Hand-over after the visit to a builder of small assembly cells. They are taking compressed air out of their cells and need an electric guided-rod actuator: a driven rod with guides that moves a tool plate out and back, to lift, transfer and press small parts.

- Volume: 3,000 a year. Works cost to aim for: 240 euros, assembled and tested.
- Motion: 200 mm stroke, stopping anywhere, returning to a point within 0.05 mm. Top speed 500 mm/s; full stroke with a light tool in 0.7 s.
- Level work: 3 kg, centre of gravity at the tool plate's face, out to full stroke. 150 mm/s is enough here. The plate may sag 1.5 mm; their nests catch that.
- Upright work: 1.5 kg at full speed. It must stay up when power fails.
- Pressing force up to 30 N. Off-centre parts twist the plate with 0.56 N m.
- Running into either end at full speed must not damage it.
- Duty: five cycles a minute, one shift, three years before wearing parts are changed.
- Space: 370 mm long retracted, 95 mm wide, 90 mm above the mounting face with leads and plugs. Mass up to 2 kg.
- Supply: 24 V DC, 3 A per axis. The controller is a separate box from others.
- Place: dry indoor halls, IP40.

It has to fit what they already have:

- Tools: four M5 threads on 44 x 15 mm, and two 3 mm pins 44 mm apart on the centre line between them.
- Machine plates: four holes on 44 x 70 mm, screwed with M5 from below or M4 from above, and two 3 mm pins 70 mm apart on the centre line.
- Their 4 mm round magnetic switches, which some cells add later.

The designer's answer:

The level load sets the guides, the upright load sets the brake, and the 370 mm length sets the layout. I start with the guides, because their friction decides how strong the drive must be.

**Holding 3 kg at arm's length**

A single rod with a key would have to take the 0.56 N m twist on a few millimetres of radius. Two guide rods 65 mm apart take it as 8.6 N each, and with 18 mm barrels round their bushes the block is 83 mm wide, inside the 95. The block is 82 mm long with a bush at each end of each bore, so the bush centres are 66 mm apart.

At full stroke the plate's face is 218.5 mm ahead of the block, or 226.5 mm from the front bush's centre. For two 10 mm steel rods the sag is 29.4 x 226.5² x (226.5 + 66) / (3 x 205,000 x 982) = 0.73 mm. The bushes' 0.05 mm play adds up to 0.2 mm, so I expect about 1 mm. Rods of 8 mm would bend (10/8)⁴ = 2.4 times as far, 1.8 mm, and miss the target.

Ball bushes would run more easily, but they want hardened rods and cost more. The cost aim decides: four stock sintered bronze bushes, 10 x 13 x 16, with grease packed between them, on ground and chromed C45 rods. The price is friction. The bushes carry 29.4 x (292.5 + 226.5) / 66 = 231 N, about 250 N with the rods' own weight. At a friction of 0.15, and with the rod seal, the drive must push about 41 N steadily and about 55 N while accelerating at 3 m/s². I rate this load for 200 mm/s.

**Drive and motor**

For 500 mm/s I choose a 10 mm lead at 3,000 rpm. A 28 mm servo motor of 62.5 mm length gives 0.095 N m rated. Through a belt and a rolled ball screw at 85 % efficiency that is 95 x 2π / 10 x 0.85 = 50.7 N. It moves the 3 kg, but pressing with them at full stroke takes 41 + 30 = 71 N, and 81 N if the bushes' friction is 0.19.

So I take the motor 20 mm longer. Its wound iron grows from 27 to 47 mm, and the torque with it to 95 x 47 / 27 = 165 N mm. I use 160 N mm, for which it draws 2.8 A, and the controller is set to stop there, because the supply ends at 3 A. That gives 160 x 2π / 10 x 0.85 = 85 N. A sliding screw is cheaper, but at 50 to 65 % efficiency leaves 50 to 65 N, too little for pressing with 3 kg. A 20 mm lead would leave 43 N.

In line with the screw, motor and brake make the unit 18.5 + 288 + 82.5 + 42 = 431 mm long. Beside the body they meet the guide rods, which reach back to 286 mm when retracted. So the motor lies above the body, 32 mm over the screw, and the length is 329 mm. A 42 mm motor there would stand at 41 + 42 = 83 mm, and its 9 mm lead elbows would break the 90 mm limit.

Two 24-groove pulleys and a 6 mm 2GT belt join the shafts one to one; 2 x 32 + 24 x 2 = 112 mm is a stock length. The belt pulls 160 / 7.64 = 21 N at full torque. The motor's pulley sits on a short shaft with its own two 685 bearings, and an Oldham coupling keeps the belt's pull off the motor.

The brake sits on that shaft. Slider and load hang with 2.1 x 9.81 = 21 N, which is 33 N mm at the screw. A spring-applied brake of 100 N mm holds three times that.

**A tube that guides, stops and breathes**

The body's length adds up: 24 mm for front cover and bumper, 202 mm of travel, 44 mm of piston and nut, 2 mm of overtravel, 2 mm of rear bumper and 14 mm of bearing housing make 288 mm. It is a 6063 extrusion, so the bore, two keyways, both switch grooves and the screw lobes come with the profile. An acetal ring on the piston rides in the keyways and keeps the nut from turning. A ring magnet beside it serves the switches.

The piston rod is stainless tube, 16 mm outside and 13 mm inside, because the screw must run up inside it. An acetal ring steadies the screw's free tip there. At the other end two 606 bearings take the thrust. A graded shim between their outer rings preloads them, so the screw has no end float. A small 684 in the belt cover carries the tail.

Urethane bumpers meet piston or nut 2 mm beyond the stroke. Only 1 mm then remains between the screw's tip and the rod's end socket, and I estimate that a bumper gives 1.45 mm in a full-speed overrun. A 1.5 mm recess in the socket takes the tip.

At full speed the rod displaces 201 mm² x 500 mm/s = 100 cm³/s of air. It passes a 4 mm hole with a filter disc under the body.

**Making 3,000 a year**

Guide block and brake housing are extrusions too. The block's base and the floor under the body are milled from 0.3 mm of stock, as are the body's feet, so that the screws do not bend the guides out of pitch. Belt box and cover are die-cast in A380: milling their hollow shape from solid every time works against the cost aim. They need draft and cored holes; seats, rims, dowel holes and threads are cut afterwards. The small acetal and urethane pieces are moulded. Most other round pieces are turned, in 6061 where load allows and in steel for shaft, spacers and socket.

Motor, brake, coupling, screw, belt, bearings and guide bushes are bought. A magnet on the rotor and a small sensor board give 800 counts a turn, 0.0125 mm each. Motor and encoder leads rise from the motor's top and run back over it; the brake's lead leaves at the side. No cable moves with the rod.

**Order of work**

Screw, nut, piston, rod and bearings go into the body from behind as one greased set. The rod cover follows from the front. The screw's flanged pulley is tightened in the open and the belt box passes over it. The motor's pulley has no flanges, so it slides into the belt's loop; the motor is then pulled up in its slots with 25 N, which keeps the belt's slack side taut at full torque. Taking off the cover and drawing the motor back frees the belt; a hanging load must be lowered first, since no brake holds it then. The end plate seats both guide rods and is bolted last, with the rod retracted; its 5.8 mm holes let the piston rod find its own place.

**Check against the brief**

- Stroke and speed: met, 200 mm and 500 mm/s. Full stroke takes 0.4 + 0.17 = 0.57 s, of 0.7 s. The servo stops anywhere, in steps of 0.0125 mm.
- Return within 0.05 mm: to be tested.
- 3 kg level: met by calculation, 41 N steadily and 55 N while accelerating, of 85 N, at up to 200 mm/s. The margin hangs on the bushes' friction, which has to be tested: at 0.27 instead of 0.15 accelerating uses up the force. Sag about 1 mm of 1.5 mm, met.
- 1.5 kg upright: met with the belt whole, about 34 N of 85 N including acceleration, and the brake holds it without power. Missed with a broken belt: the brake acts through it, so the load falls. Before release the brake must move to the screw's own end, behind the belt cover, where 370 - 329 = 41 mm are free, and be tried under load with the belt off. A longer screw tail with a seat for the brake's disc, a housing on the cover and a way out for the lead have to be worked out; the model still has the brake on the motor pulley's shaft.
- Pressing with 30 N: met by calculation. With 3 kg at full stroke it takes 41 + 30 = 71 N of the 85 N, and 81 N at a friction of 0.19; beyond 0.2 the force is used up. Pressing upward with 1.5 kg takes 21 + 30 = 51 N; the seal's 3 N and the guides' friction under the twist, 0.15 x 2 x 8.6 x 519 / 66 = 20 N, make it 74 N.
- Twist of 0.56 N m: carried, but at full stroke the rods can bend up to 0.43 mm in opposite directions, so the plate turns by up to 0.75 degrees, plus play. Slim rods are my trade for size and mass. Whether the buyer's parts allow this turn is still to be asked; if not, the rods must be thicker.
- Overrun, three years' duty and IP40: to be tested. The front overrun is the tight one: the bumper may give 1.5 mm before the piston meets the ring on the screw's tip, against my estimate of 1.45 mm. That is too close for an estimate, so the ring must be shortened before release, with its holder left as it is, to let the piston push it further forward. Plain bushes make wear the one to watch.
- Space: met, 329 x 83 mm of 370 x 95, and 82 mm of 90 high over the plugs. The short leads end in plugs within this length.
- Mass: met, about 1.87 kg of 2 kg.
- Supply: met with the controller's limit, 2.8 A for the motor and 0.15 A for brake and encoder, together 71 W at most.
- Tool and machine fits: met. The plate has four M5 threads on 44 x 15 mm, the block four holes on 44 x 70 mm, M5 from below and 4.3 mm wide for M4 from above; each has a 3 mm hole and slot for the pins, 44 and 70 mm apart.
- Switches: the 4.2 mm grooves take them. But at full stroke the magnet stands 34 mm from the front, where the guide block's wall covers the groove; how a switch is clamped there has to be worked out.
- Mounting: the machine's face must be flat, or its screws spread the guides. Unbolted, the unit tips backward.
- Cost: not costed; the 240 euros have to be checked, with the moved brake included. Bronze bushes, rolled screw, extrusions and castings serve it.

design.py (build123d, millimetres) builds the pieces and their assembly, and ends with product, the parts list, where each made piece names the folder of its shop programs. Part 1 of 3:

FILE: design.py
"""Electric guide-rod actuator, size 16, 200 mm stroke, with a top-mounted servo motor and brake.

Each piece is built along its own Z, which points to the belt case; its X lies across and its Y is up.
Names that end in _X are stations along the product, from the front face of the body.
Turned outlines are lists of (diameter, z).
"""
from math import cos, pi, radians, sin, sqrt, tan

from build123d import *


# ---------------------------------------------------------------- axes
STROKE, OVERTRAVEL, LEAD = 200, 2, 10
AXIS_HEIGHT = 25
CENTRES = 32  # screw to motor
GUIDE_PITCH = 65

# ---------------------------------------------------------------- fits and threads
RUNNING, SLIP, CLOSE, PRESS = 0.05, 0.03, 0.01, 0.04
BUSH_CLOSURE, BOND, DOWEL_FIT = 0.03, 0.02, 0.02  # a bush's bore closes as it is pressed in; play for adhesive; reamers under and over
EDGE, LEAD_IN = 0.3, 0.5
SKIM = 0.3  # milled off the seating faces of both extrusions, so that their screws don't bend the guides out of pitch
PITCH = {2: 0.4, 2.5: 0.45, 3: 0.5, 4: 0.7, 5: 0.8}
CLEARANCE = {2: 2.4, 2.5: 2.9, 3: 3.4, 4: 4.5, 5: 5.8}  # ISO 273; M5 is coarse, so that the rod finds its place on the end plate
RUN_OUT = 2  # pitches drilled beyond a thread
POINT = 0.3  # height of a drill's point, in diameters


def grid(across, along, middle=0):
    """The four corners of a hole pattern."""
    return [(i * across / 2, middle + j * along / 2) for i, j in ((-1, -1), (1, -1), (1, 1), (-1, 1))]


def shaft(d, z0, z1, c0=0, c1=0):
    """One diameter of a turned outline, chamfered by c0 and c1 at its ends."""
    return [(d - 2 * c0, z0)] * bool(c0) + [(d, z0 + c0), (d, z1 - c1)] + [(d - 2 * c1, z1)] * bool(c1)


def bore(d, z0, z1, c0=0, c1=0):
    """One diameter of a bored outline, with lead-ins c0 and c1."""
    return [(2 * d - size, z) for size, z in shaft(d, z0, z1, c0, c1)]


# ---------------------------------------------------------------- body
BODY_L, BODY_W, BODY_FOOT = 288, 34, 18
BARREL_D, BARREL_FLATS, PROFILE_R = 31, 30.6, 0.5
LOBE_PITCH, LOBE_D, LOBE_NECK = 25.5, 7, 27.4
FOOT = [(6.2, -13), (7.5, -BODY_FOOT), (14.5, -BODY_FOOT), (15.8, -13.5), (12, -9)]
SWITCH_AT, SWITCH_D, SWITCH_MOUTH, SWITCH_WALL = (14.6, -8), 4.2, 3, 1.2  # grooves for 4 mm round switches
SWITCH_GROOVES = [(side * SWITCH_AT[0], SWITCH_AT[1]) for side in (-1, 1)]
BODY_BORE, KEYWAY_W, KEYWAY_SPAN = 23, 4.4, 25.4
SEAT_D, FRONT_SEAT, REAR_SEAT = 26, 22, 14
ROD_COVER_X = 4
HOUSING_THREAD, HOUSING_PITCH, REAR_THREAD_L = 27, 1, 6  # the bearing housing screws into the rear seat, down onto its floor
REAR_THREAD_X = BODY_L - REAR_THREAD_L
REAR_RELIEF = (HOUSING_THREAD + 0.2, REAR_THREAD_X - 2 * HOUSING_PITCH, REAR_THREAD_X)
# The rod displaces 100 cm3/s at full speed. This air passes a filter under the lower keyway, ahead of the bearings
BREATHER_X, BREATHER_D, FILTER_D, FILTER_T, FILTER_SEAT = 266, 4, 6, 1.5, (5.8, 1.8)
CLIP_GROOVE_D, CLIP_GROOVE_W, CLIP_T = 27.2, 1.3, 1.2  # DIN 472, for a 26 mm bore
LOBES = grid(LOBE_PITCH, LOBE_PITCH)
FRONT_TAP = (4, 7)  # thread and depth
REAR_TAP, FOOT_TAP = (3, 7.5), (4, 6.1)
FOOT_PITCH, SUPPORT_X = 23, 250
FOOT_SCREWS = grid(FOOT_PITCH, 52, 41)
SUPPORT_HOLES = [(-FOOT_PITCH / 2, SUPPORT_X), (FOOT_PITCH / 2, SUPPORT_X)]  # for an optional rear support
FOOT_DOWELS = [(FOOT_PITCH / 2, 27), (-FOOT_PITCH / 2, 55)]
DOWEL_D, DOWEL_L, DOWEL_HOLE = 3, 6, 3.2

# ---------------------------------------------------------------- guide
BLOCK_L, BLOCK_BASE, BLOCK_H, CHANNEL_W, GUIDE_BARREL_D = 82, 69, 32, 36, 18
VOID_AT, VOID_W, VOID_FLOOR, BARREL_BLEND = 28.5, 5, 3.5, 2.5
GUIDES = [(-GUIDE_PITCH / 2, 0), (GUIDE_PITCH / 2, 0)]
MOUNT_PITCH = 44
MOUNT_HOLES, MOUNT_TAP = grid(MOUNT_PITCH, 70, BLOCK_L / 2), (5, 10)
MOUNT_HOLE_D = 4.3  # passes an M4 screw from above (ISO 273 fine), and is the core of the M5 6H thread from below
LOCATOR_D, LOCATOR_SLOT, LOCATOR_DEPTH = 3, 4, 3  # hole and slot for the user's 3 mm dowels
BLOCK_LOCATORS = [(0, MOUNT_HOLES[0][1]), (0, MOUNT_HOLES[2][1])]
FOOT_COUNTERBORE = (8, 4)  # the low heads of DIN 7984 stay 1.2 under the mounting face
GUIDE_D, GUIDE_L, GUIDE_TAP = 10, 298, (5, 11)
GUIDE_BUSH_D, GUIDE_BUSH_L = 13, 16  # ISO 2795
GUIDE_OUTSIDE = shaft(GUIDE_D - RUNNING, 0, GUIDE_L, LEAD_IN, LEAD_IN)

# ---------------------------------------------------------------- end plate
PLATE_W, PLATE_H, PLATE_T, ROD_TIP_X = 79, 25, 8, -10.5
PLATE_X = ROD_TIP_X - PLATE_T
PLATE_BOLTS, PLATE_COUNTERBORE = [GUIDES[0], (0, 0), GUIDES[1]], (9.5, 4)
TOOL_HOLES, TOOL_THREAD = grid(MOUNT_PITCH, 15), 5
PLATE_LOCATORS = [(-MOUNT_PITCH / 2, 0), (MOUNT_PITCH / 2, 0)]
GUIDE_SEAT = 1.5

# ---------------------------------------------------------------- rod cover, bush, seal and bumpers
ROD_D, ROD_BORE = 16, 13
ROD_COVER_L, ROD_COVER_LIP, ROD_COVER_MOUTH = FRONT_SEAT - ROD_COVER_X, 1.2, 16.6
ROD_COVER_PLAY = 0.08  # the bush swells the cover by 0.02
SEAL_D, SEAL_L, SEAL_GROOVE = 19, 2.5, 2.8
ROD_BUSH_D, ROD_BUSH_L, GREASE_GROOVE = 20, 12, (17, 5, 7)  # the groove: diameter, from, to
BUMPER_D, BUMPER_BORE, BUMPER_T, BUMPER_RECESS, BUMPER_PLAY = 22, 16.6, 4, 2, 0.2
BUMPER_GROOVE_D, BUMPER_GROOVE_W = 23.2, 1.1  # takes the bumper's bead
BUMPER_BEAD = BUMPER_GROOVE_W - BUMPER_PLAY
BUMPER_OUTSIDE = shaft(BUMPER_GROOVE_D - BUMPER_PLAY, 0, BUMPER_BEAD, 0.4) + shaft(BUMPER_D - BUMPER_PLAY, BUMPER_BEAD, BUMPER_T, 0, EDGE)
BUMPER_INSIDE = [(BUMPER_BORE, 0), (BUMPER_BORE + 0.2, BUMPER_T)]
ROD_BUSH_Z, ROD_COVER_FLOOR = ROD_COVER_LIP + SEAL_GROOVE, ROD_COVER_L - BUMPER_RECESS
ROD_COVER_GROOVE = (BUMPER_GROOVE_D, ROD_COVER_FLOOR, ROD_COVER_FLOOR + BUMPER_GROOVE_W)
ROD_COVER_OUTSIDE = shaft(SEAT_D - ROD_COVER_PLAY, 0, ROD_COVER_L, 0.2, LEAD_IN)
ROD_COVER_INSIDE = (bore(ROD_COVER_MOUTH, 0, ROD_COVER_LIP) + bore(SEAL_D, ROD_COVER_LIP, ROD_BUSH_Z, 0, 0.2)
                    + bore(ROD_BUSH_D, ROD_BUSH_Z, ROD_BUSH_Z + ROD_BUSH_L, 0, EDGE) + bore(BUMPER_D, ROD_COVER_FLOOR, ROD_COVER_L, 0, EDGE))
ROD_BUSH_OUTSIDE, ROD_BUSH_INSIDE = shaft(ROD_BUSH_D + PRESS, 0, ROD_BUSH_L, 0.2, 0.2), bore(ROD_D + BUSH_CLOSURE, 0, ROD_BUSH_L, EDGE, EDGE)
SEAL_SECTION = [(15.6, 0), (16.8, 0), (17.6, 0.8), (18.2, 0), (SEAL_D + 0.2, 0), (SEAL_D + 0.2, SEAL_L), (16.6, SEAL_L), (16.4, 1.4), (15.6, 0.4)]
FRONT_STOP_X = FRONT_SEAT - BUMPER_RECESS + BUMPER_T

# ---------------------------------------------------------------- rod, socket and piston
ROD_THREAD, ROD_PITCH, NOSE_L, ROD_TAP = 14, 1, 8, 9.5  # six turns hold more than the tube's wall
RELIEF_D, RELIEF_W = 12.5, 2
SOCKET_D, SOCKET_HEAD, SOCKET_FLATS, SOCKET_FLATS_L, SOCKET_TAP = 15.8, 8, 14, 6, (5, 10)
SOCKET_L, SOCKET_TIP_D, SOCKET_TIP_L = SOCKET_HEAD + NOSE_L, 13.8, 1.5
SOCKET_RECESS = (10.5, 1.5)  # takes the screw's tip while the rear bumper gives
SOCKET_END = shaft(SOCKET_TIP_D, 0, SOCKET_TIP_L, EDGE) + shaft(SOCKET_D, SOCKET_TIP_L, SOCKET_HEAD, LEAD_IN, 0.2)
SOCKET_OUTSIDE = (SOCKET_END + shaft(RELIEF_D, SOCKET_HEAD, SOCKET_HEAD + RELIEF_W)
                  + shaft(ROD_THREAD, SOCKET_HEAD + RELIEF_W, SOCKET_L, 0, 0.7))
ROD_X, PISTON_X = ROD_TIP_X + SOCKET_HEAD, FRONT_STOP_X + STROKE + OVERTRAVEL
ROD_L = PISTON_X - ROD_X
ROD_OUTSIDE = shaft(ROD_D - RUNNING, 0, ROD_L, EDGE, EDGE)
PISTON_D, PISTON_COLLAR, PISTON_L, PISTON_SEAT, PISTON_FLATS, PISTON_BORE = 22, 6, 20, 17.9, 16.4, 9
PISTON_VENT_D = 2.5  # lets the hollow rod breathe past the ball nut
RING_MAGNET_BORE, RING_MAGNET_L = 18, 4
STOPPER_PLAY, STOPPER_FIT, ACETAL_DRAFT = 0.4, 0.3, 0.6
GATE_FLAT = 0.7  # a flat on each acetal ring sinks the gate's vestige below the sliding face
STOPPER_D = BODY_BORE - STOPPER_PLAY
PISTON_FLATS_L = PISTON_L - PISTON_COLLAR - RING_MAGNET_L
STOPPER_L = PISTON_FLATS_L - STOPPER_FIT  # the nut seats on the piston, clear of stopper and magnet
PISTON_OUTSIDE = (shaft(ROD_THREAD, -NOSE_L, -RELIEF_W, 0.7) + shaft(RELIEF_D, -RELIEF_W, 0)
                  + shaft(PISTON_D, 0, PISTON_COLLAR, EDGE, EDGE) + shaft(PISTON_SEAT, PISTON_COLLAR, PISTON_L, 0, EDGE))
PISTON_POCKET = ROD_TAP + RUN_OUT * ROD_PITCH
PISTON_INSIDE = (bore(PISTON_BORE, -NOSE_L, PISTON_L - PISTON_POCKET) + bore(ROD_THREAD - ROD_PITCH, PISTON_L - PISTON_POCKET, PISTON_L - ROD_TAP)
                 + bore(ROD_THREAD, PISTON_L - ROD_TAP, PISTON_L))

# ---------------------------------------------------------------- ball screw and its bearings
SCREW_D, NUT_D, NUT_L, NUT_FLATS = 8, 20, 24, 18
NUT_X = PISTON_X + PISTON_L
RACE_ROOT, RACE_SECTION = 6.8, (1.6, 2.6)
RETURN_SIZE = (14, 5, 3)  # resin ball returns: length, width, depth
THRUST_BEARING, TAIL_BEARING, SHAFT_BEARING = (6, 17, 6), (4, 9, 4), (5, 11, 5)  # 606, 684 and 685
HOUSING_X, HOUSING_L, HOUSING_LIP, HOUSING_BORE, PILOT_D = BODY_L - REAR_SEAT, 20, 4, 14, 22
# A shim between the outer rings preloads the pair back to back, with about 35 N, when the lock nut closes the inner rings;
# it then has no end float up to 100 N of thrust.
SHIM_T = 0.1  # chosen for each pair: its measured end float and 0.02
BEARING_X = HOUSING_X + HOUSING_LIP + SHIM_T / 2  # the inner rings
BEARING_END_X = BEARING_X + 2 * THRUST_BEARING[2]
RETAINER_X = BEARING_END_X + SHIM_T / 2
RETAINER_THREAD, FINE_PITCH, RETAINER_L, SPANNER_SLOT = 18, 0.75, 4, (2.5, 1.2)
HOUSING_RELIEF = (18.3, 15.2, 16.7)  # diameter, from, to
SPIGOT_L, HOUSING_THREAD_Z, HOUSING_SHOULDER = 6.2, 7.7, REAR_SEAT - 0.3  # the belt box seats on the body, clear of this shoulder
HOUSING_SPIGOT = shaft(SEAT_D - SLIP, 0, SPIGOT_L, EDGE)
HOUSING_REAR = shaft(HOUSING_THREAD, HOUSING_THREAD_Z, HOUSING_SHOULDER, 0, 0.7) + shaft(PILOT_D - SLIP, HOUSING_SHOULDER, HOUSING_L, 0, LEAD_IN)
HOUSING_RECESS, HOUSING_GROOVE = bore(BUMPER_D, 0, BUMPER_RECESS, EDGE), (BUMPER_GROOVE_D, BUMPER_RECESS - BUMPER_GROOVE_W, BUMPER_RECESS)
HOUSING_INSIDE = (HOUSING_RECESS + bore(HOUSING_BORE, BUMPER_RECESS, HOUSING_LIP) + bore(THRUST_BEARING[1], HOUSING_LIP, HOUSING_RELIEF[1])
                  + bore(*HOUSING_RELIEF) + bore(RETAINER_THREAD, HOUSING_RELIEF[2], HOUSING_L))
SPACER_D, SPACER_BORE, SPACER_L = 9, 6.1, 1
TIP_D, TIP_X, RACE_X = 4, 8.5, 14.5
RACE_END_X = BEARING_X - SPACER_L  # a spacer on the end of the raceway gives the inner ring a full shoulder
HOLDER_D, HOLDER_FLANGE_D, HOLDER_FLANGE, HOLDER_L = 6, 9.6, 1.2, RACE_X - TIP_X
HOLDER_OUTSIDE = shaft(HOLDER_FLANGE_D, 0, HOLDER_FLANGE) + shaft(HOLDER_D, HOLDER_FLANGE, HOLDER_L, 0, 0.2)
HOLDER_BORE = TIP_D + BOND
WEAR_RING_D, WEAR_RING_BORE, WEAR_RING_L = ROD_BORE - 0.4, HOLDER_D + 0.2, 4.6

# ---------------------------------------------------------------- belt stage
BELT_X, BELT_W, BELT_PITCH, BELT_BACK, TEETH = 299, 6, 2, 0.6, 24  # 2GT belt
PITCH_D = TEETH * BELT_PITCH / pi
PULLEY_D, PULLEY_W = round(PITCH_D - 0.51, 2), 7
PULLEY_X = BELT_X - PULLEY_W / 2
TOOTH_H, TOOTH_TIP_R, TOOTH_FLANK_R, TOOTH_ROOT_R = 0.75, 0.555, 1, 0.15  # the round 2GT tooth
TOOTH_PLAY = 0.02  # the pulleys' grooves are so much larger all round
STUB_D, MOTOR_SHAFT_D, FLAT_DEPTH, SET_SCREW, SET_SCREW_L = 4.5, 5, 0.5, 3, 4
FLANGE_D, FLANGE_BORE, FLANGE_T = 18, 11, 0.5
LIP_BORE, LIP_D, LIP_T = 9.6, 11.8, 0.4  # rolled over each flange
STUB_X, STUB_END_X = PULLEY_X - FLANGE_T, PULLEY_X + PULLEY_W + FLANGE_T + LIP_T + 0.3  # the shoulders for pulley and tail bearing

# ---------------------------------------------------------------- belt case
CASE_W, CASE_R, BOX_T, COVER_T, MOTOR_STEP = 35, 3, 16, 6.5, 4.5
CASE_H, COVER_X = CASE_W + CENTRES, BODY_L + BOX_T
CASE_WALL, BOX_FLOOR, MOTOR_FLOOR, COVER_DEPTH, STEP_Y = 1.8, 3.5, 7, 4.5, 14.8
BOX_DRAFT, COVER_DRAFT = (1.2, 2.8), (2, 4.5)  # outside and inside
CASE_FILLET, COVER_EDGE = 0.8, 1.5
COVER_SCREWS, COVER_TAP = grid(29, CENTRES, CENTRES / 2), (2.5, 6.5)
NOTCH_W, NOTCH_FLOOR = 6.2, 2.5
# Two dowels set the cover's tail bearing in line with the box's pilot bore: one in a reamed hole by the screw, one in a slot above
# the motor. The lower one stands off centre, so that the cover doesn't go on upside down.
HOLE_DOWEL, SLOT_DOWEL, CASE_DOWEL_D, BOSS_D = (3, -STEP_Y), (0, CENTRES + STEP_Y), 2.5, 5
CASE_DOWELS = [HOLE_DOWEL, SLOT_DOWEL]
DOWEL_SLOT_W, DOWEL_SLOT_TRAVEL = CASE_DOWEL_D + 2 * RUNNING, 0.4
SWITCH_NOTCH_W, SWITCH_NOTCH_L, SWITCH_NOTCH_R = 3.6, 4.5, 1.4  # the switches' wires leave their grooves here
HEEL_Z, HEEL_SIZE = 5.5, (30, 5)  # a pad under the box, level with the body's feet
SPOT_FACE_D, TENSION_TRAVEL, PILOT_PLAY = 6, 1, 0.1
TAIL_BOSS_D, TAIL_SEAT_D, TAIL_RELIEF = 12.5, TAIL_BEARING[1] - CLOSE, (7, 4.5)

# ---------------------------------------------------------------- motor; its z is 0 at the mounting face
FRAME, FRAME_CHAMFER, MOTOR_L, BRAKE_HOUSING_L = 28, 2, 82.5, 42
MOTOR_X = BODY_L + MOTOR_STEP - BRAKE_HOUSING_L
MOTOR_PITCH, PILOT_L, MOTOR_SHAFT_L = 23, 2, 7  # NEMA 11 face, with the shaft cut to length
MOTOR_HOLES, MOTOR_SLOTS = grid(MOTOR_PITCH, MOTOR_PITCH), grid(MOTOR_PITCH, MOTOR_PITCH, CENTRES)
FLANGE_SHIELD_L, STATOR_L, END_SHIELD_L, SHIELD_LUG = 7.5, 53, 13.5, 2.5
STATOR_Z = -FLANGE_SHIELD_L - STATOR_L
END_SHIELD_Z = STATOR_Z - END_SHIELD_L
CAP_L = MOTOR_L + END_SHIELD_Z
SCALLOPS, SCALLOP_R, TIE_NOTCH = grid(26, 26), 5.1, 2
ROTOR_D, WINDING_D, WINDING_END, WINDING_SLOTS, SLOT_OPENING = 13, 23, 3, 9, 1
STATOR_BORE, STATOR_TOOTH_W, POLE_SHOE_T, SLOT_R = ROTOR_D + 0.6, 2.5, 0.6, 0.6  # each tooth carries a coil of 22 turns
END_BEARING_Z = STATOR_Z + 1.5  # inner face of the rotor's bearing in the end shield
RECESS_W, RECESS_CHAMFER, RECESS_DEPTH = 25, 6, 6.8  # room for the encoder

# ---------------------------------------------------------------- encoder
BOARD_SIZE, BOARD_CHAMFER, BOARD_T, BOARD_Z = (21, 23), 3.5, 0.8, -71.5  # thin, since the sensor reads its magnet through it
BOARD_HOLES, BOARD_HOLE_D, BOARD_TAP = [(-7.7, 0), (7.7, 0)], 2.2, (2, 4)
HEADER_Y, HEADER_SIZE, CRIMP_HOUSING, CORES = 7.3, (14, 2.9, 4.25), (13, 2, 5), 12  # JST SH, 1 mm pitch
HEADER_FLOOR = 1.2
COUNTS, POLE_PAIRS = 800, 3
SENSOR_MAGNET, SENSOR_GAP = (6, 2.5), 0.5
HUB_D, HUB_L, HUB_POCKET = 7.8, 6, 2
HUB_Z = BOARD_Z + SENSOR_GAP + SENSOR_MAGNET[1] - HUB_POCKET
HUB_OUTSIDE = shaft(HUB_D, 0, HUB_L, 0.2)
HUB_INSIDE = bore(SENSOR_MAGNET[0] + RUNNING, 0, HUB_POCKET, 0.2) + bore(MOTOR_SHAFT_D + BOND, HUB_POCKET, HUB_L)
CAP_R, CAP_EDGE, CAP_WALL, CAP_DRAFT = 2, 1.2, 1.5, 1
# Snap arms with square barbs: 1.2 % strain as they go in, 21 MPa under 30 N on the lead. A pin through the far side frees them.
ARM_W, ARM_T, ARM_L, ARM_CATCH, BARB, ARM_PLAY, ARM_ROOT_R, RELEASE_D = 10, 1, 11.5, 9.5, 0.7, 0.1, 0.4, 1.5
TONGUE_W, TONGUE_L, TONGUE_PITCH = 1.5, 1.2, 10.5

# ---------------------------------------------------------------- brake and connecting shaft
BRAKE_FLOOR_Z, BRAKE_D, BRAKE_BORE, BRAKE_MAGNET_L = 33, 21, 8.5, 11
ARMATURE_T, DISC_T, DISC_D, BRAKE_PLATE_T, BRAKE_PLATE_BORE, AIR_GAP = 1.5, 2, 16.5, 1, 10.8, 0.1
ARMATURE_Z = BRAKE_FLOOR_Z - BRAKE_MAGNET_L - AIR_GAP - ARMATURE_T
DISC_Z = ARMATURE_Z - DISC_T
BRAKE_POST_R, BRAKE_POST_D, BRAKE_SPRING = 9.4, 1.8, (1.6, 5)
BRAKE_SCREW_R, BRAKE_SCREW_ANGLES = 8.5, (90, 210, 330)
BRAKE_SCREWS = [(BRAKE_SCREW_R * cos(radians(a)), BRAKE_SCREW_R * sin(radians(a))) for a in BRAKE_SCREW_ANGLES]
BRAKE_HEAD_ROOM = 4.4  # DIN 974-1 for M2; open to the pilot's rim, where a counterbore would leave only a skin
BRAKE_TAP, SHAFT_HOLE_D = (2, 4), 8
TIE_TAP, MOTOR_TAP = (2, 9), (2.5, 6.5)
BRAKE_END_Z = BRAKE_HOUSING_L + PILOT_L
# The connecting shaft runs in two bearings of its own, which take the belt's pull; an Oldham coupling joins it to the motor.
SHAFT_BEARING_Z = BRAKE_FLOOR_Z + 0.1  # the brake keeps the bearings in their seat without squeezing them
SHAFT_SEAT_END, SHAFT_LIP_D = SHAFT_BEARING_Z + 2 * SHAFT_BEARING[2], 9.5
BRAKE_HOUSING_INSIDE = (bore(PILOT_D, 0, BRAKE_FLOOR_Z, LEAD_IN) + bore(SHAFT_BEARING[1], BRAKE_FLOOR_Z, SHAFT_SEAT_END, EDGE)
                        + bore(SHAFT_LIP_D, SHAFT_SEAT_END, BRAKE_END_Z))
BRAKE_PILOT = shaft(PILOT_D - PILOT_PLAY, BRAKE_HOUSING_L, BRAKE_END_Z, 0, EDGE)
COUPLING_D, COUPLING_HUB_L, COUPLING_BORE_L, COUPLING_DISC_L, COUPLING_TENON, COUPLING_FLOAT = 12, 5, 4.5, 3.6, (3, 1.5), 0.3
COUPLING_Z = MOTOR_SHAFT_L - COUPLING_BORE_L  # each shaft bottoms in its hub
COUPLING_END_Z = COUPLING_Z + 2 * (COUPLING_HUB_L + COUPLING_FLOAT) + COUPLING_DISC_L
SQUARE_Z, SQUARE_L, SQUARE_D, SQUARE_FLATS, NECK_D = 17, 4.5, 8, 6.5, 6
PULLEY_Z = PULLEY_X - MOTOR_X
PULLEY_BOSS_D, PULLEY_BOSS_L = 6.8, PULLEY_Z - SHAFT_SEAT_END  # boss and neck hold the shaft in its bearings
MOTOR_PULLEY_OUTSIDE = shaft(PULLEY_BOSS_D, -PULLEY_BOSS_L, 0) + shaft(PULLEY_D + 1, 0, PULLEY_W, 0, 2 * LEAD_IN)
SHAFT_Z, SHAFT_END_Z = COUPLING_END_Z - COUPLING_BORE_L, PULLEY_Z + PULLEY_W
SHAFT_NOSE = shaft(MOTOR_SHAFT_D - CLOSE, SHAFT_Z, SQUARE_Z, EDGE)
SHAFT_OUTSIDE = (shaft(SQUARE_D, SQUARE_Z, SQUARE_Z + SQUARE_L, 0, LEAD_IN) + shaft(NECK_D, SQUARE_Z + SQUARE_L, SHAFT_BEARING_Z)
                 + shaft(MOTOR_SHAFT_D - CLOSE, SHAFT_BEARING_Z, SHAFT_END_Z, 0, EDGE))

# ---------------------------------------------------------------- leads
LEAD_D, LEAD_RISE, ELBOW_R, ELBOW_L, LEAD_END_X = 5, 6.5, 3.5, 12, 261
ENCODER_LEAD_X, MOTOR_LEAD_X = 172.3, 186.3
ENCODER_LEAD_Y, MOTOR_LEAD_Y = 5.4, -2.5
ENCODER_LEAD_Z, MOTOR_LEAD_Z = ENCODER_LEAD_X - MOTOR_X, MOTOR_LEAD_X - MOTOR_X
PLUG_L, PLUG_LATCH = 8, (3, 0.6)  # the last stretch of each lead is its plug
# Each boot slides into a notch that is open to a seam, and the next piece shuts it in. Its flange lies in a slot behind the wall.
BOOT_WALL, BOOT_FLANGE_T, BOOT_LAP, BOOT_SQUEEZE = CAP_WALL, 1.4, 2, 0.2
BOOT_ROOT, BOOT_FLANGE_W, LEDGE_T = BOOT_WALL + BOOT_FLANGE_T, LEAD_D + 2 * BOOT_LAP, 1.2
BRAKE_LEAD_D, BRAKE_NOTCH_W, BRAKE_LEAD_Z, BRAKE_LEAD_END_X = 3.5, 4, 5, COVER_X + COVER_T  # on the far side
BRAKE_NOTCH_L = BRAKE_LEAD_Z + BRAKE_NOTCH_W / 2
BRAKE_POCKET_AT, BRAKE_POCKET_W, BRAKE_POCKET_L = FRAME / 2 - BOOT_WALL - BRAKE_NOTCH_W / 2, BRAKE_NOTCH_W + 2 * BOOT_LAP, BRAKE_NOTCH_L + 0.5
WIRE_WAY_D, WIRE_WAY_AT, WIRE_WAY_L = 8, 8.3, 28  # groove in which the brake's two wires slide in with it
CORE_D, LOOP_R = 0.4, 5.5  # the encoder's cores lie in a loop under the cap, which can stand 40 off while they are plugged in


# ================================================================ shared features
def section(*outlines):
    """Half section of a turned piece: its outside, and its inside if it is hollow."""
    outside = outlines[0]
    inside = outlines[1] if len(outlines) > 1 else [(0, outside[0][1]), (0, outside[-1][1])]
    points = list(dict.fromkeys((round(d / 2, 4), round(z, 4)) for d, z in outside + inside[::-1]))
    with BuildSketch(Plane.XZ) as sketch:
        Polygon(*points, align=None)
    return sketch.sketch


def turned(*outlines):
    with BuildPart() as piece:
        revolve(section(*outlines), Axis.Z)
    return piece.part


def drilled(d, depth):
    """Start of a drilled hole's outline: its point, up to the full diameter at depth below z = 0."""
    return [(0, -depth - POINT * d), (d, -depth)]


def tapped_hole(d, depth):
    core = d - PITCH[d]
    return turned(drilled(core, depth + RUN_OUT * PITCH[d]) + [(core, -depth)] + shaft(d, -depth, 0))


def reamed_hole(d, depth):
    pilot = round(d - 0.2, 1)
    return turned(drilled(pilot, depth + 0.5) + [(pilot, -depth)] + shaft(d, -depth, 0))


def facing_front(z, points):
    """Places on a face at z that looks toward the end plate."""
    return [Location((x, y, z), (180, 0, 0)) for x, y in points]


def facing_back(z, points):
    return [Location((x, y, z)) for x, y in points]


def facing_up(y, points):
    return [Location((x, y, z), (-90, 0, 0)) for x, z in points]


def facing_down(y, points):
    return [Location((x, y, z), (90, 0, 0)) for x, z in points]


UP = (Align.CENTER, Align.CENTER, Align.MIN)


# ================================================================ body and guide
def body_section(stock=0.0):
    """With stock under its feet, it is the extrusion."""
    foot = [(x, y - stock if y == -BODY_FOOT else y) for x, y in FOOT]
    with BuildSketch() as sketch:
        Circle(BARREL_D / 2)
        with Locations((0, BARREL_FLATS / 2)):
            Rectangle(BARREL_FLATS, BODY_W, align=(Align.CENTER, Align.MAX), mode=Mode.INTERSECT)
        Rectangle(BARREL_FLATS, LOBE_PITCH / 2, align=(Align.CENTER, Align.MAX))
        Rectangle(LOBE_NECK, LOBE_NECK / 2, align=(Align.CENTER, Align.MIN))
        with Locations(*LOBES):
            Circle(LOBE_D / 2)
        Polygon(*foot, align=None)
        Polygon(*[(-x, y) for x, y in foot[::-1]], align=None)
        with Locations(*SWITCH_GROOVES):
            Circle(SWITCH_D / 2 + SWITCH_WALL)
            Circle(SWITCH_D / 2, mode=Mode.SUBTRACT)
        with Locations(*[(side * BODY_W / 2, SWITCH_AT[1]) for side in (-1, 1)]):
            Rectangle(SWITCH_D, SWITCH_MOUTH, mode=Mode.SUBTRACT)
        Rectangle(BODY_W, 2 * BODY_W, mode=Mode.INTERSECT)
        fillet([v for v in sketch.vertices() if v.Y > LOBE_D and abs(v.X) > LOBE_D or v.Y < -LOBE_PITCH / 2 and abs(v.X) < SWITCH_AT[0]], PROFILE_R)
        Circle(BODY_BORE / 2, mode=Mode.SUBTRACT)
        RectangleRounded(KEYWAY_W, KEYWAY_SPAN, PROFILE_R, mode=Mode.SUBTRACT)
        fillet([v for v in sketch.vertices() if abs(v.X) < KEYWAY_W and abs(v.Y) < BODY_BORE / 2], PROFILE_R)
    return sketch.sketch


def make_body():
    with BuildPart() as body:
        extrude(body_section(), BODY_L)
        revolve(section(bore(SEAT_D, 0, FRONT_SEAT, LEAD_IN)), Axis.Z, mode=Mode.SUBTRACT)
        revolve(section(bore(CLIP_GROOVE_D, ROD_COVER_X - CLIP_GROOVE_W, ROD_COVER_X)), Axis.Z, mode=Mode.SUBTRACT)
        revolve(section(bore(SEAT_D, HOUSING_X, REAR_RELIEF[1]) + bore(*REAR_RELIEF) + bore(HOUSING_THREAD, REAR_THREAD_X, BODY_L)), Axis.Z, mode=Mode.SUBTRACT)
        with Locations(*facing_down(-BARREL_D / 2, [(0, BREATHER_X)])):
            CounterBoreHole(BREATHER_D / 2, FILTER_SEAT[0] / 2, FILTER_SEAT[1], BARREL_D / 2)
        with Locations(*facing_front(0, LOBES)):
            add(tapped_hole(*FRONT_TAP), mode=Mode.SUBTRACT)
        with Locations(*facing_back(BODY_L, LOBES)):
            add(tapped_hole(*REAR_TAP), mode=Mode.SUBTRACT)
        with Locations(*facing_down(-BODY_FOOT, FOOT_SCREWS + SUPPORT_HOLES)):
            add(tapped_hole(*FOOT_TAP), mode=Mode.SUBTRACT)
        with Locations(*facing_down(-BODY_FOOT, FOOT_DOWELS)):
            add(reamed_hole(DOWEL_D + DOWEL_FIT, DOWEL_HOLE), mode=Mode.SUBTRACT)
    return body.part


def block_section(guide_bore=GUIDE_BUSH_D, stock=0.0):
    """With smaller bores, and stock on its base and on the channel's floor, it is the extrusion."""
    standing = (Align.CENTER, Align.MIN)
    with BuildSketch() as voids:
        with Locations(*[(side * VOID_AT, VOID_FLOOR - AXIS_HEIGHT) for side in (-1, 1)]):
            Rectangle(VOID_W, AXIS_HEIGHT - VOID_FLOOR, align=standing)
        with Locations(*GUIDES):
            Circle(GUIDE_BARREL_D / 2, mode=Mode.SUBTRACT)
        fillet(voids.vertices(), PROFILE_R)
    with BuildSketch() as sketch:
        with Locations((0, -AXIS_HEIGHT - stock)):
            Rectangle(BLOCK_BASE, BLOCK_H + stock, align=standing)
        with Locations(*GUIDES):
            Circle(GUIDE_BARREL_D / 2)
        fillet(sketch.vertices().group_by(Axis.Y)[1], BARREL_BLEND)
        with Locations((0, stock - BODY_FOOT)):
            Rectangle(CHANNEL_W, BLOCK_H, align=standing, mode=Mode.SUBTRACT)
        fillet([v for v in sketch.vertices() if abs(v.X) < VOID_AT - VOID_W or v.Y < -BODY_FOOT], PROFILE_R)
        add(voids.sketch, mode=Mode.SUBTRACT)
        with Locations(*GUIDES):
            Circle(guide_bore / 2, mode=Mode.SUBTRACT)
    return sketch.sketch


def make_guide_block():
    thread, depth = MOUNT_TAP
    with BuildPart() as block:
        extrude(block_section(), BLOCK_L)
        with Locations(*GUIDES):
            add(turned(bore(GUIDE_BUSH_D, 0, BLOCK_L, EDGE, EDGE)), mode=Mode.SUBTRACT)
        with Locations(*facing_down(-AXIS_HEIGHT, MOUNT_HOLES)):
            CounterBoreHole(MOUNT_HOLE_D / 2, thread / 2, depth)
        with Locations(*facing_down(-AXIS_HEIGHT, FOOT_SCREWS)):
            CounterBoreHole(CLEARANCE[FOOT_TAP[0]] / 2, FOOT_COUNTERBORE[0] / 2, FOOT_COUNTERBORE[1])
        with Locations(*facing_down(-AXIS_HEIGHT, FOOT_DOWELS)):
            Hole((DOWEL_D - DOWEL_FIT) / 2)
        hole, slot = facing_down(-AXIS_HEIGHT, BLOCK_LOCATORS)
        with Locations(hole):
            add(reamed_hole(LOCATOR_D, LOCATOR_DEPTH), mode=Mode.SUBTRACT)
        with BuildSketch(slot):
            SlotOverall(LOCATOR_SLOT, LOCATOR_D, rotation=90)
        extrude(amount=-LOCATOR_DEPTH, mode=Mode.SUBTRACT)
    return block.part


def make_guide_rod():
    with BuildPart() as rod:
        revolve(section(GUIDE_OUTSIDE), Axis.Z)
        with Locations(*facing_front(0, [(0, 0)])):
            add(tapped_hole(*GUIDE_TAP), mode=Mode.SUBTRACT)
    return rod.part


def make_end_plate():
    with BuildPart() as plate:
        Box(PLATE_W, PLATE_H, PLATE_T, align=UP)
        with Locations(*facing_front(0, PLATE_BOLTS)):
            CounterBoreHole(CLEARANCE[GUIDE_TAP[0]] / 2, PLATE_COUNTERBORE[0] / 2, PLATE_COUNTERBORE[1])
        with Locations(*TOOL_HOLES):
            Hole(TOOL_THREAD / 2)
        hole, slot = facing_front(0, PLATE_LOCATORS)
        with Locations(hole):
            add(reamed_hole(LOCATOR_D, LOCATOR_DEPTH), mode=Mode.SUBTRACT)
        with BuildSketch(slot):
            SlotOverall(LOCATOR_SLOT, LOCATOR_D)
        extrude(amount=-LOCATOR_DEPTH, mode=Mode.SUBTRACT)
        with Locations(*GUIDES):
            add(turned(bore(GUIDE_D, PLATE_T - GUIDE_SEAT, PLATE_T, 0, EDGE)), mode=Mode.SUBTRACT)
    return plate.part


# ================================================================ rod and piston
def make_rod_cover():
    with BuildPart() as cover:
        revolve(section(ROD_COVER_OUTSIDE, ROD_COVER_INSIDE), Axis.Z)
        revolve(section(bore(*ROD_COVER_GROOVE)), Axis.Z, mode=Mode.SUBTRACT)
    return cover.part


def make_rod_bush():
    with BuildPart() as bush:
        revolve(section(ROD_BUSH_OUTSIDE, ROD_BUSH_INSIDE), Axis.Z)
        revolve(section(bore(*GREASE_GROOVE)), Axis.Z, mode=Mode.SUBTRACT)
    return bush.part


def make_rod_seal():
    with BuildPart() as seal:
        revolve(section(SEAL_SECTION, []), Axis.Z)
    return seal.part


def make_bumper():
    with BuildPart() as bumper:
        revolve(section(BUMPER_OUTSIDE, BUMPER_INSIDE), Axis.Z)
    return bumper.part


def make_piston_rod():
    with BuildPart() as rod:
        revolve(section(ROD_OUTSIDE, bore(ROD_BORE, 0, ROD_L)), Axis.Z)
        with Locations((0, 0, 0), (0, 0, ROD_L - ROD_TAP)):
            Cylinder(ROD_THREAD / 2, ROD_TAP, align=UP, mode=Mode.SUBTRACT)
    return rod.part


def make_rod_socket():
    with BuildPart() as socket:
        revolve(section(SOCKET_OUTSIDE), Axis.Z)
        with BuildSketch():
            Circle(ROD_D)
            Rectangle(SOCKET_FLATS, SOCKET_FLATS, mode=Mode.SUBTRACT)
        extrude(amount=SOCKET_FLATS_L, mode=Mode.SUBTRACT)
        with Locations(*facing_front(0, [(0, 0)])):
            add(tapped_hole(*SOCKET_TAP), mode=Mode.SUBTRACT)
        with Locations((0, 0, SOCKET_L)):
            Hole(SOCKET_RECESS[0] / 2, SOCKET_RECESS[1])
    return socket.part


def make_piston():
    with BuildPart() as piston:
        revolve(section(PISTON_OUTSIDE, PISTON_INSIDE), Axis.Z)
        with BuildSketch(Plane.XY.offset(PISTON_L)):  # flats that key the rotation stopper
            Rectangle(PISTON_D, PISTON_D)
            Rectangle(PISTON_FLATS, PISTON_D, mode=Mode.SUBTRACT)
        extrude(amount=-PISTON_FLATS_L, mode=Mode.SUBTRACT)
        with Locations(*facing_up(0, [(0, PISTON_COLLAR / 2)])):
            Cylinder(PISTON_VENT_D / 2, PISTON_D, align=UP, mode=Mode.SUBTRACT)
    return piston.part


def gated_round(d):
    """The outline of a moulded ring, with the flat for its gate toward +X."""
    with BuildSketch() as sketch:
        Circle(d / 2)
        with Locations((d - GATE_FLAT, 0)):
            Rectangle(d, d, mode=Mode.SUBTRACT)
    return sketch.sketch


def make_rotation_stopper():
    with BuildPart() as stopper:
        extrude(gated_round(STOPPER_D), STOPPER_L, taper=ACETAL_DRAFT)
        with BuildSketch():
            RectangleRounded(KEYWAY_W - STOPPER_PLAY, KEYWAY_SPAN - STOPPER_PLAY, PROFILE_R)
        extrude(amount=STOPPER_L, taper=ACETAL_DRAFT)
        upright = stopper.edges().filter_by_position(Axis.Z, 1, STOPPER_L - 1).filter_by_position(Axis.X, -KEYWAY_W, KEYWAY_W)
        fillet(upright.filter_by_position(Axis.Y, -BODY_BORE / 2, BODY_BORE / 2), PROFILE_R + STOPPER_PLAY)
        with BuildSketch() as seat:
            Circle((PISTON_SEAT + STOPPER_FIT) / 2)
            Rectangle(PISTON_FLATS + STOPPER_FIT, PISTON_D, mode=Mode.INTERSECT)
            fillet(seat.vertices(), 2 * PROFILE_R)
        extrude(amount=STOPPER_L, taper=ACETAL_DRAFT, mode=Mode.SUBTRACT)
    return stopper.part


def make_wear_ring():
    with BuildPart() as ring:
        with BuildSketch():
            add(gated_round(WEAR_RING_D))
            Circle(WEAR_RING_BORE / 2, mode=Mode.SUBTRACT)
        extrude(amount=WEAR_RING_L, taper=ACETAL_DRAFT)
    return ring.part


def make_wear_ring_holder():
    with BuildPart() as holder:
        revolve(section(HOLDER_OUTSIDE, bore(HOLDER_BORE, 0, HOLDER_L, 0, EDGE)), Axis.Z)
    return holder.part


# ================================================================ screw bearings
def spanner_slots(z):
    """Four slots for a pin socket, in an end face at z."""
    width, depth = SPANNER_SLOT
    with BuildPart() as slots:
        with Locations((0, 0, z - depth)):
            Box(SEAT_D, width, depth, align=UP)
            Box(width, SEAT_D, depth, align=UP)
    return slots.part


def make_bearing_housing():
    with BuildPart() as housing:
        revolve(section(HOUSING_SPIGOT + HOUSING_REAR, HOUSING_INSIDE), Axis.Z)
        revolve(section(bore(*HOUSING_GROOVE)), Axis.Z, mode=Mode.SUBTRACT)
        add(spanner_slots(HOUSING_L), mode=Mode.SUBTRACT)
    return housing.part


def make_bearing_retainer():
    with BuildPart() as retainer:
        revolve(section(shaft(RETAINER_THREAD, 0, RETAINER_L, LEAD_IN), bore(HOUSING_BORE, 0, RETAINER_L)), Axis.Z)
        add(spanner_slots(RETAINER_L), mode=Mode.SUBTRACT)
    return retainer.part


def make_spacer():
    with BuildPart() as spacer:
        Cylinder(SPACER_D / 2, SPACER_L, align=UP)
        Hole(SPACER_BORE / 2)
    return spacer.part


# ================================================================ belt stage
def tooth(play=0.0):
    """A belt tooth, or with play its groove, at the rim of a pulley on +X: a round tip between two arched flanks."""
    rim, tip_r, flank_r = PULLEY_D / 2, TOOTH_TIP_R + play, TOOTH_FLANK_R + play
    tip_centre = Vector(rim - TOOTH_H + TOOTH_TIP_R, 0)
    aside = sqrt((flank_r - tip_r) ** 2 - (rim - tip_centre.X) ** 2)
    half = flank_r - aside
    joints = [tip_centre + (tip_centre - Vector(rim, -side * aside)).normalized() * tip_r for side in (1, -1)]
    with BuildSketch() as sketch:
        with BuildLine():
            ThreePointArc(joints[0], tip_centre - Vector(tip_r, 0), joints[1])
            for side, joint in zip((1, -1), joints):
                TangentArc((rim, side * half), joint, tangent=(-1, 0))
            Polyline((rim, half), (rim + BELT_BACK / 2, half), (rim + BELT_BACK / 2, -half), (rim, -half))
        make_face()
    return sketch.sketch


def pulley_section():
    groove = tooth(TOOTH_PLAY)
    with BuildSketch() as sketch:
        Circle(PULLEY_D / 2)
        with PolarLocations(0, TEETH):
            add(groove, mode=Mode.SUBTRACT)
        fillet([v for v in sketch.vertices() if Vector(v).length > PULLEY_D / 2 - TOOTH_PLAY], TOOTH_ROOT_R)
    return sketch.sketch


def make_screw_pulley(lip_d=LIP_D, lip_h=LIP_T):
    """A lip at each end holds a flange."""
    hub = turned(shaft(FLANGE_BORE - RUNNING, 0, FLANGE_T) + shaft(lip_d, FLANGE_T, FLANGE_T + lip_h),
                 [(0, 0), (0, FLANGE_T)] + bore(LIP_BORE, FLANGE_T, FLANGE_T + lip_h))
    with BuildPart() as pulley:
        extrude(pulley_section(), PULLEY_W)
        with Locations(*facing_front(0, [(0, 0)]), (0, 0, PULLEY_W)):
            add(hub)
        revolve(section(bore(STUB_D, -FLANGE_T, PULLEY_W + FLANGE_T, EDGE, EDGE)), Axis.Z, mode=Mode.SUBTRACT)
        with Locations(*facing_up(0, [(0, PULLEY_W / 2)])):
            Cylinder(SET_SCREW / 2, PULLEY_D, align=UP, mode=Mode.SUBTRACT)
    return pulley.part


def make_motor_pulley():
    """Without flanges and chamfered, so that it slides into the belt's loop."""
    with BuildPart() as pulley:
        extrude(pulley_section(), PULLEY_W, both=True)
        revolve(section(MOTOR_PULLEY_OUTSIDE, bore(MOTOR_SHAFT_D, -PULLEY_BOSS_L, PULLEY_W, EDGE, EDGE)), Axis.Z, mode=Mode.INTERSECT)
        with Locations(*facing_up(0, [(0, PULLEY_W / 2)])):
            Cylinder(SET_SCREW / 2, PULLEY_D, align=UP, mode=Mode.SUBTRACT)
    return pulley.part


def make_pulley_flange():
    with BuildPart() as flange:
        Cylinder(FLANGE_D / 2, FLANGE_T, align=UP)
        Hole(FLANGE_BORE / 2)
    return flange.part


def make_belt():
    run = [Pos(0, k * BELT_PITCH) for k in range(CENTRES // BELT_PITCH)]
    wrap = [Pos(0, CENTRES) * Rot(Z=k * 360 / TEETH) for k in range(TEETH // 2)]
    places = [half * at for half in (Pos(), Pos(0, CENTRES) * Rot(Z=180)) for at in run + wrap]
    belt_tooth = tooth()
    with BuildPart() as belt:
        with BuildSketch():
            with Locations((0, CENTRES / 2)):
                SlotCenterToCenter(CENTRES, PULLEY_D + 2 * BELT_BACK, rotation=90)
                SlotCenterToCenter(CENTRES, PULLEY_D, rotation=90, mode=Mode.SUBTRACT)
            with Locations(*places):
                add(belt_tooth)
        extrude(amount=BELT_W / 2, both=True)
    return belt.part


# ================================================================ belt case
def case_outline(z, inset=0.0, height=CASE_H):
    with BuildSketch(Plane.XY.offset(z)) as sketch:
        with Locations((0, (height - CASE_W) / 2)):
            RectangleRounded(CASE_W - 2 * inset, height - 2 * inset, CASE_R - inset)
    return sketch.sketch


def case_room(z, screw_boss, well=False):
    """The room inside the case at its seam, between its bosses. The box's well ends at the step, and has ledges over the switch notches."""
    top, inset, dowels = (STEP_Y, 0.1, [HOLE_DOWEL]) if well else (CENTRES + CASE_W / 2 - CASE_WALL, 0, CASE_DOWELS)
    with BuildSketch(Plane.XY.offset(z)) as sketch:
        half = CASE_W / 2 - CASE_WALL - inset
        with Locations((0, (top - half) / 2)):
            Rectangle(2 * half, top + half)
        with Locations(*COVER_SCREWS):
            Circle(screw_boss / 2 + inset, mode=Mode.SUBTRACT)
        with Locations(*dowels):
            Circle(BOSS_D / 2 + inset, mode=Mode.SUBTRACT)
        if well:
            with Locations(*[(x, SWITCH_AT[1] / 2) for x, _ in COVER_SCREWS[:2]]):
                SlotCenterToCenter(-SWITCH_AT[1], screw_boss + 2 * inset, rotation=90, mode=Mode.SUBTRACT)
        fillet([v for v in sketch.vertices() if not well or max(abs(v.X), -v.Y) > half - CASE_FILLET / 2], 2 * CASE_FILLET)
    return sketch.sketch


def box_casting(stock=0.0):
    """The belt box as it leaves the die, with stock on the faces that are milled."""
    outside, inside = BOX_DRAFT
    rim, slab = BOX_T + stock, BOX_T - MOTOR_STEP + stock
    with BuildPart() as room:
        extrude(case_room(rim, BOSS_D), MOTOR_FLOOR - rim, taper=inside)
        fillet(room.edges().group_by(Axis.Z)[0], CASE_FILLET)
    with BuildPart() as well:  # the deeper part round the screw's bearings
        extrude(case_room(rim, BOSS_D, well=True), BOX_FLOOR - rim, taper=inside)
        fillet(well.edges().group_by(Axis.Z)[0], CASE_FILLET)
    with BuildPart() as notches:
        with BuildSketch(Plane.XY.offset(-stock)):
            for x, y in SWITCH_GROOVES:
                SlotCenterPoint((2 * x, y), (x, y), SWITCH_NOTCH_W)
        extrude(amount=SWITCH_NOTCH_L + stock, taper=COVER_DRAFT[1])
        fillet(notches.edges().group_by(Axis.Z)[-1], SWITCH_NOTCH_R)
    with BuildPart() as box:
        extrude(case_outline(rim), -slab, taper=outside)
        extrude(case_outline(rim - slab, slab * tan(radians(outside)), CASE_W), -MOTOR_STEP - stock, taper=outside)
        with BuildSketch(*facing_down(CASE_R - CASE_W / 2, [(0, HEEL_Z)])):
            SlotOverall(*HEEL_SIZE)
        extrude(amount=BODY_FOOT + CASE_R - CASE_W / 2, taper=inside)
        add(room.part, mode=Mode.SUBTRACT)
        add(well.part, mode=Mode.SUBTRACT)
        add(notches.part, mode=Mode.SUBTRACT)
        with Locations((0, 0, -stock), (0, CENTRES, MOTOR_STEP)):  # cored for the two pilots
            Cone(PILOT_D / 2 - 0.7, PILOT_D / 2 - 0.3, MOTOR_STEP, align=UP, mode=Mode.SUBTRACT)
    return box.part


def make_belt_box():
    with BuildPart() as box:
        add(box_casting())
        revolve(section(bore(PILOT_D, 0, BOX_FLOOR, EDGE)), Axis.Z, mode=Mode.SUBTRACT)
        with Locations(*facing_back(BOX_T, LOBES)):
            CounterBoreHole(CLEARANCE[REAR_TAP[0]] / 2, SPOT_FACE_D / 2, BOX_T - BOX_FLOOR)
        with BuildSketch(Plane.XY.offset(MOTOR_STEP)):  # the motor slides in these slots to tension the belt
            with Locations((0, CENTRES)):
                SlotCenterToCenter(TENSION_TRAVEL, PILOT_D, rotation=90)
            with Locations(*MOTOR_SLOTS):
                SlotCenterToCenter(TENSION_TRAVEL, CLEARANCE[MOTOR_TAP[0]], rotation=90)
        extrude(amount=MOTOR_FLOOR - MOTOR_STEP + EDGE, mode=Mode.SUBTRACT)
        with Locations(*facing_back(BOX_T, COVER_SCREWS)):
            add(tapped_hole(*COVER_TAP), mode=Mode.SUBTRACT)
        with Locations(*facing_back(BOX_T, CASE_DOWELS)):
            add(reamed_hole(CASE_DOWEL_D - DOWEL_FIT, DOWEL_L / 2), mode=Mode.SUBTRACT)
    return box.part

def cover_casting(stock=0.0):
    """The belt cover as it leaves the die, with stock on its rim."""
    outside, inside = COVER_DRAFT
    with BuildPart() as room:
        extrude(case_room(-stock, NOTCH_W + 2 * CASE_WALL), COVER_DEPTH + stock, taper=inside)
        with BuildSketch(Plane.XY.offset(COVER_DEPTH)):
            Circle(TAIL_BOSS_D / 2 + 0.4)
        extrude(amount=-COVER_DEPTH - stock, taper=inside, mode=Mode.SUBTRACT)
        fillet(room.faces().sort_by(Axis.Z)[-1].edges(), CASE_FILLET)
    with BuildPart() as cover:
        extrude(case_outline(-stock), COVER_T + stock, taper=outside)
        fillet(cover.edges().group_by(Axis.Z)[-1], COVER_EDGE)
        add(room.part, mode=Mode.SUBTRACT)
        with BuildSketch(Plane.XY.offset(COVER_T)):  # notches for the screw heads
            for x, y in COVER_SCREWS:
                SlotCenterPoint((2 * x, y), (x, y), NOTCH_W + 0.6)
        extrude(amount=NOTCH_FLOOR - COVER_T, taper=inside, mode=Mode.SUBTRACT)
        with BuildSketch(Plane.XY.offset(-stock)):  # cored for the tail bearing
            Circle(TAIL_BEARING[1] / 2 - 0.3)
        extrude(amount=TAIL_BEARING[2] - 0.3 + stock, taper=inside + 0.5, mode=Mode.SUBTRACT)
    return cover.part


def make_belt_cover():
    with BuildPart() as cover:
        add(cover_casting())
        revolve(section(bore(TAIL_SEAT_D, 0, TAIL_BEARING[2], EDGE) + bore(TAIL_RELIEF[0], TAIL_BEARING[2], TAIL_RELIEF[1])), Axis.Z, mode=Mode.SUBTRACT)
        with Locations(*COVER_SCREWS):
            Hole(CLEARANCE[COVER_TAP[0]] / 2)
        with Locations(*facing_front(0, [HOLE_DOWEL])):
            add(reamed_hole(CASE_DOWEL_D + DOWEL_FIT, DOWEL_HOLE), mode=Mode.SUBTRACT)
        with BuildSketch():
            with Locations(SLOT_DOWEL):
                SlotCenterToCenter(DOWEL_SLOT_TRAVEL, DOWEL_SLOT_W, rotation=90)
        extrude(amount=DOWEL_HOLE, mode=Mode.SUBTRACT)
    return cover.part


# ================================================================ brake housing, connecting shaft and encoder
def frame_section(z=0, width=FRAME, corner=FRAME_CHAMFER):
    with BuildSketch(Plane.XY.offset(z)) as sketch:
        Rectangle(width, width)
        chamfer(sketch.vertices(), corner)
    return sketch.sketch


def make_brake_housing():
    with BuildPart() as housing:
        extrude(frame_section(), BRAKE_HOUSING_L)
        revolve(section(BRAKE_PILOT), Axis.Z)
        revolve(section(BRAKE_HOUSING_INSIDE), Axis.Z, mode=Mode.SUBTRACT)
        with Locations(*facing_front(0, MOTOR_HOLES)):
            add(tapped_hole(*TIE_TAP), mode=Mode.SUBTRACT)
        with Locations(*facing_back(BRAKE_HOUSING_L, MOTOR_HOLES)):
            add(tapped_hole(*MOTOR_TAP), mode=Mode.SUBTRACT)
        with BuildSketch(Plane.XY.offset(BRAKE_HOUSING_L)):  # notches in the pilot for the heads of the brake screws
            for x, y in BRAKE_SCREWS:
                SlotCenterPoint((2 * x, 2 * y), (x, y), BRAKE_HEAD_ROOM)
        extrude(amount=PILOT_L, mode=Mode.SUBTRACT)
        with Locations(*facing_back(BRAKE_HOUSING_L, BRAKE_SCREWS)):
            Hole(CLEARANCE[BRAKE_TAP[0]] / 2, BRAKE_HOUSING_L - BRAKE_FLOOR_Z)
        with Locations((WIRE_WAY_AT, 0)):
            Cylinder(WIRE_WAY_D / 2, WIRE_WAY_L, align=UP, mode=Mode.SUBTRACT)
        with BuildSketch():  # pocket and notch for the boot of the brake's lead
            with Locations((BRAKE_POCKET_AT, 0)):
                SlotCenterToCenter(BRAKE_POCKET_W, BRAKE_NOTCH_W, rotation=90)
                Rectangle(BRAKE_POCKET_AT, BRAKE_POCKET_W + BRAKE_NOTCH_W, align=(Align.MAX, Align.CENTER))
        extrude(amount=BRAKE_POCKET_L, mode=Mode.SUBTRACT)
        with Locations((FRAME / 2, 0)):
            Box(4 * BOOT_WALL, BRAKE_NOTCH_W, BRAKE_NOTCH_L, align=UP, mode=Mode.SUBTRACT)
    return housing.part


def shaft_flat(d, z0, z1):
    """What is taken off a shaft for its set screw."""
    with BuildPart() as flat:
        with Locations((0, d - FLAT_DEPTH, z0)):
            Box(d, d, z1 - z0, align=UP)
    return flat.part


def make_connecting_shaft():
    with BuildPart() as piece:
        revolve(section(SHAFT_NOSE + SHAFT_OUTSIDE), Axis.Z)
        with BuildSketch(Plane.XY.offset(SQUARE_Z)):  # square that carries the brake disc
            Circle(SQUARE_D)
            Rectangle(SQUARE_FLATS, SQUARE_FLATS, mode=Mode.SUBTRACT)
        extrude(amount=SQUARE_L, mode=Mode.SUBTRACT)
        add(shaft_flat(MOTOR_SHAFT_D, PULLEY_Z, SHAFT_END_Z), mode=Mode.SUBTRACT)
        add(shaft_flat(MOTOR_SHAFT_D, SHAFT_Z, SQUARE_Z), mode=Mode.SUBTRACT)
    return piece.part


def make_encoder_hub():
    with BuildPart() as hub:
        revolve(section(HUB_OUTSIDE, HUB_INSIDE), Axis.Z)
    return hub.part


def make_encoder_board():
    with BuildPart() as board:
        Box(*BOARD_SIZE, BOARD_T, align=UP)
        chamfer(board.edges().filter_by(Axis.Z), BOARD_CHAMFER)
        with Locations(*BOARD_HOLES):
            Hole(BOARD_HOLE_D / 2)
    return board.part


def lead_notch(z):
    """The notch in the motor's top for a lead at z; it is open toward +z."""
    with BuildPart() as notch:
        with BuildSketch(*facing_up(FRAME / 2, [(0, z + LEAD_D / 2)])):
            SlotCenterToCenter(LEAD_D, LEAD_D, rotation=90)
        extrude(amount=-BOOT_ROOT)
    return notch.part


def cap_outside():
    with BuildPart() as outside:
        with BuildSketch():
            RectangleRounded(FRAME, FRAME, CAP_R)
        extrude(amount=-CAP_L, taper=CAP_DRAFT)
        fillet(outside.edges().group_by(Axis.Z)[0], CAP_EDGE)
    return outside.part


def make_encoder_cap():
    """Its rim lies at z = 0 and its closed end toward -z."""
    face, floor = RECESS_W / 2 - ARM_PLAY, CAP_WALL - CAP_L
    back, wall, lean = face - ARM_T, FRAME / 2 - CAP_WALL / 2, tan(radians(CAP_DRAFT))
    with BuildPart() as arm:
        with BuildSketch(Plane.XZ) as side:
            Polygon((back + (floor - ARM_L) * lean, floor), (wall, floor), (wall, 0), (face, 0), (face, ARM_CATCH), (face + BARB, ARM_CATCH),
                    (face + BARB, ARM_CATCH + 0.5), (face - 0.1, ARM_L), (back, ARM_L), align=None)
            fillet(side.vertices().sort_by_distance((face, 0))[0], ARM_ROOT_R)
        extrude(amount=ARM_W, both=True)
        with BuildSketch(Plane.XY.offset(floor)):
            Rectangle(2 * FRAME, ARM_W)
        extrude(amount=ARM_L - floor, taper=CAP_DRAFT, mode=Mode.INTERSECT)
    with BuildPart() as cap:
        add(cap_outside())
        with BuildSketch():
            RectangleRounded(FRAME - 2 * CAP_WALL, FRAME - 2 * CAP_WALL, 1)
        extrude(amount=floor, taper=CAP_DRAFT, mode=Mode.SUBTRACT)
        fillet(cap.edges().filter_by_position(Axis.Z, floor - 0.01, floor + 0.01), 0.6)
        with BuildSketch(Plane.XY.offset(floor)):  # ribs that run on as tongues and centre the cap
            with Locations(*grid(TONGUE_PITCH, 2 * face)):
                Rectangle(TONGUE_W, 2 * ARM_T)
        extrude(amount=TONGUE_L - floor, taper=CAP_DRAFT)
        with Locations(*[(0, side * (face + CAP_WALL)) for side in (-1, 1)]):
            Box(FRAME, 2 * CAP_WALL, TONGUE_L, align=UP, mode=Mode.SUBTRACT)
        with PolarLocations(0, 2):
            add(arm.part)
        with BuildSketch(Plane.XY.offset(floor)):  # ledges under the flange of the lead's boot
            with Locations((0, FRAME / 2 - BOOT_ROOT)):
                Rectangle(TONGUE_PITCH + TONGUE_W, 2 * LEDGE_T)
                Rectangle(TONGUE_PITCH + TONGUE_W, BOOT_FLANGE_T + CAP_WALL / 2, align=(Align.CENTER, Align.MIN))
                Rectangle(BOOT_FLANGE_W, BOOT_ROOT, align=(Align.CENTER, Align.MIN), mode=Mode.SUBTRACT)
                Rectangle(LEAD_D, 2 * BOOT_ROOT, mode=Mode.SUBTRACT)
        extrude(amount=-floor, taper=CAP_DRAFT)
        add(lead_notch(ENCODER_LEAD_Z - END_SHIELD_Z), mode=Mode.SUBTRACT)
    return cap.part


# ================================================================ bought: motor
def shield_lugs(z):
    """The corners of an end shield, which reach into the stator's hollow corners."""
    with BuildSketch(Plane.XY.offset(z)) as sketch:
        with Locations(*SCALLOPS):
            Circle(SCALLOP_R)
        add(frame_section(), mode=Mode.INTERSECT)
    return sketch.sketch
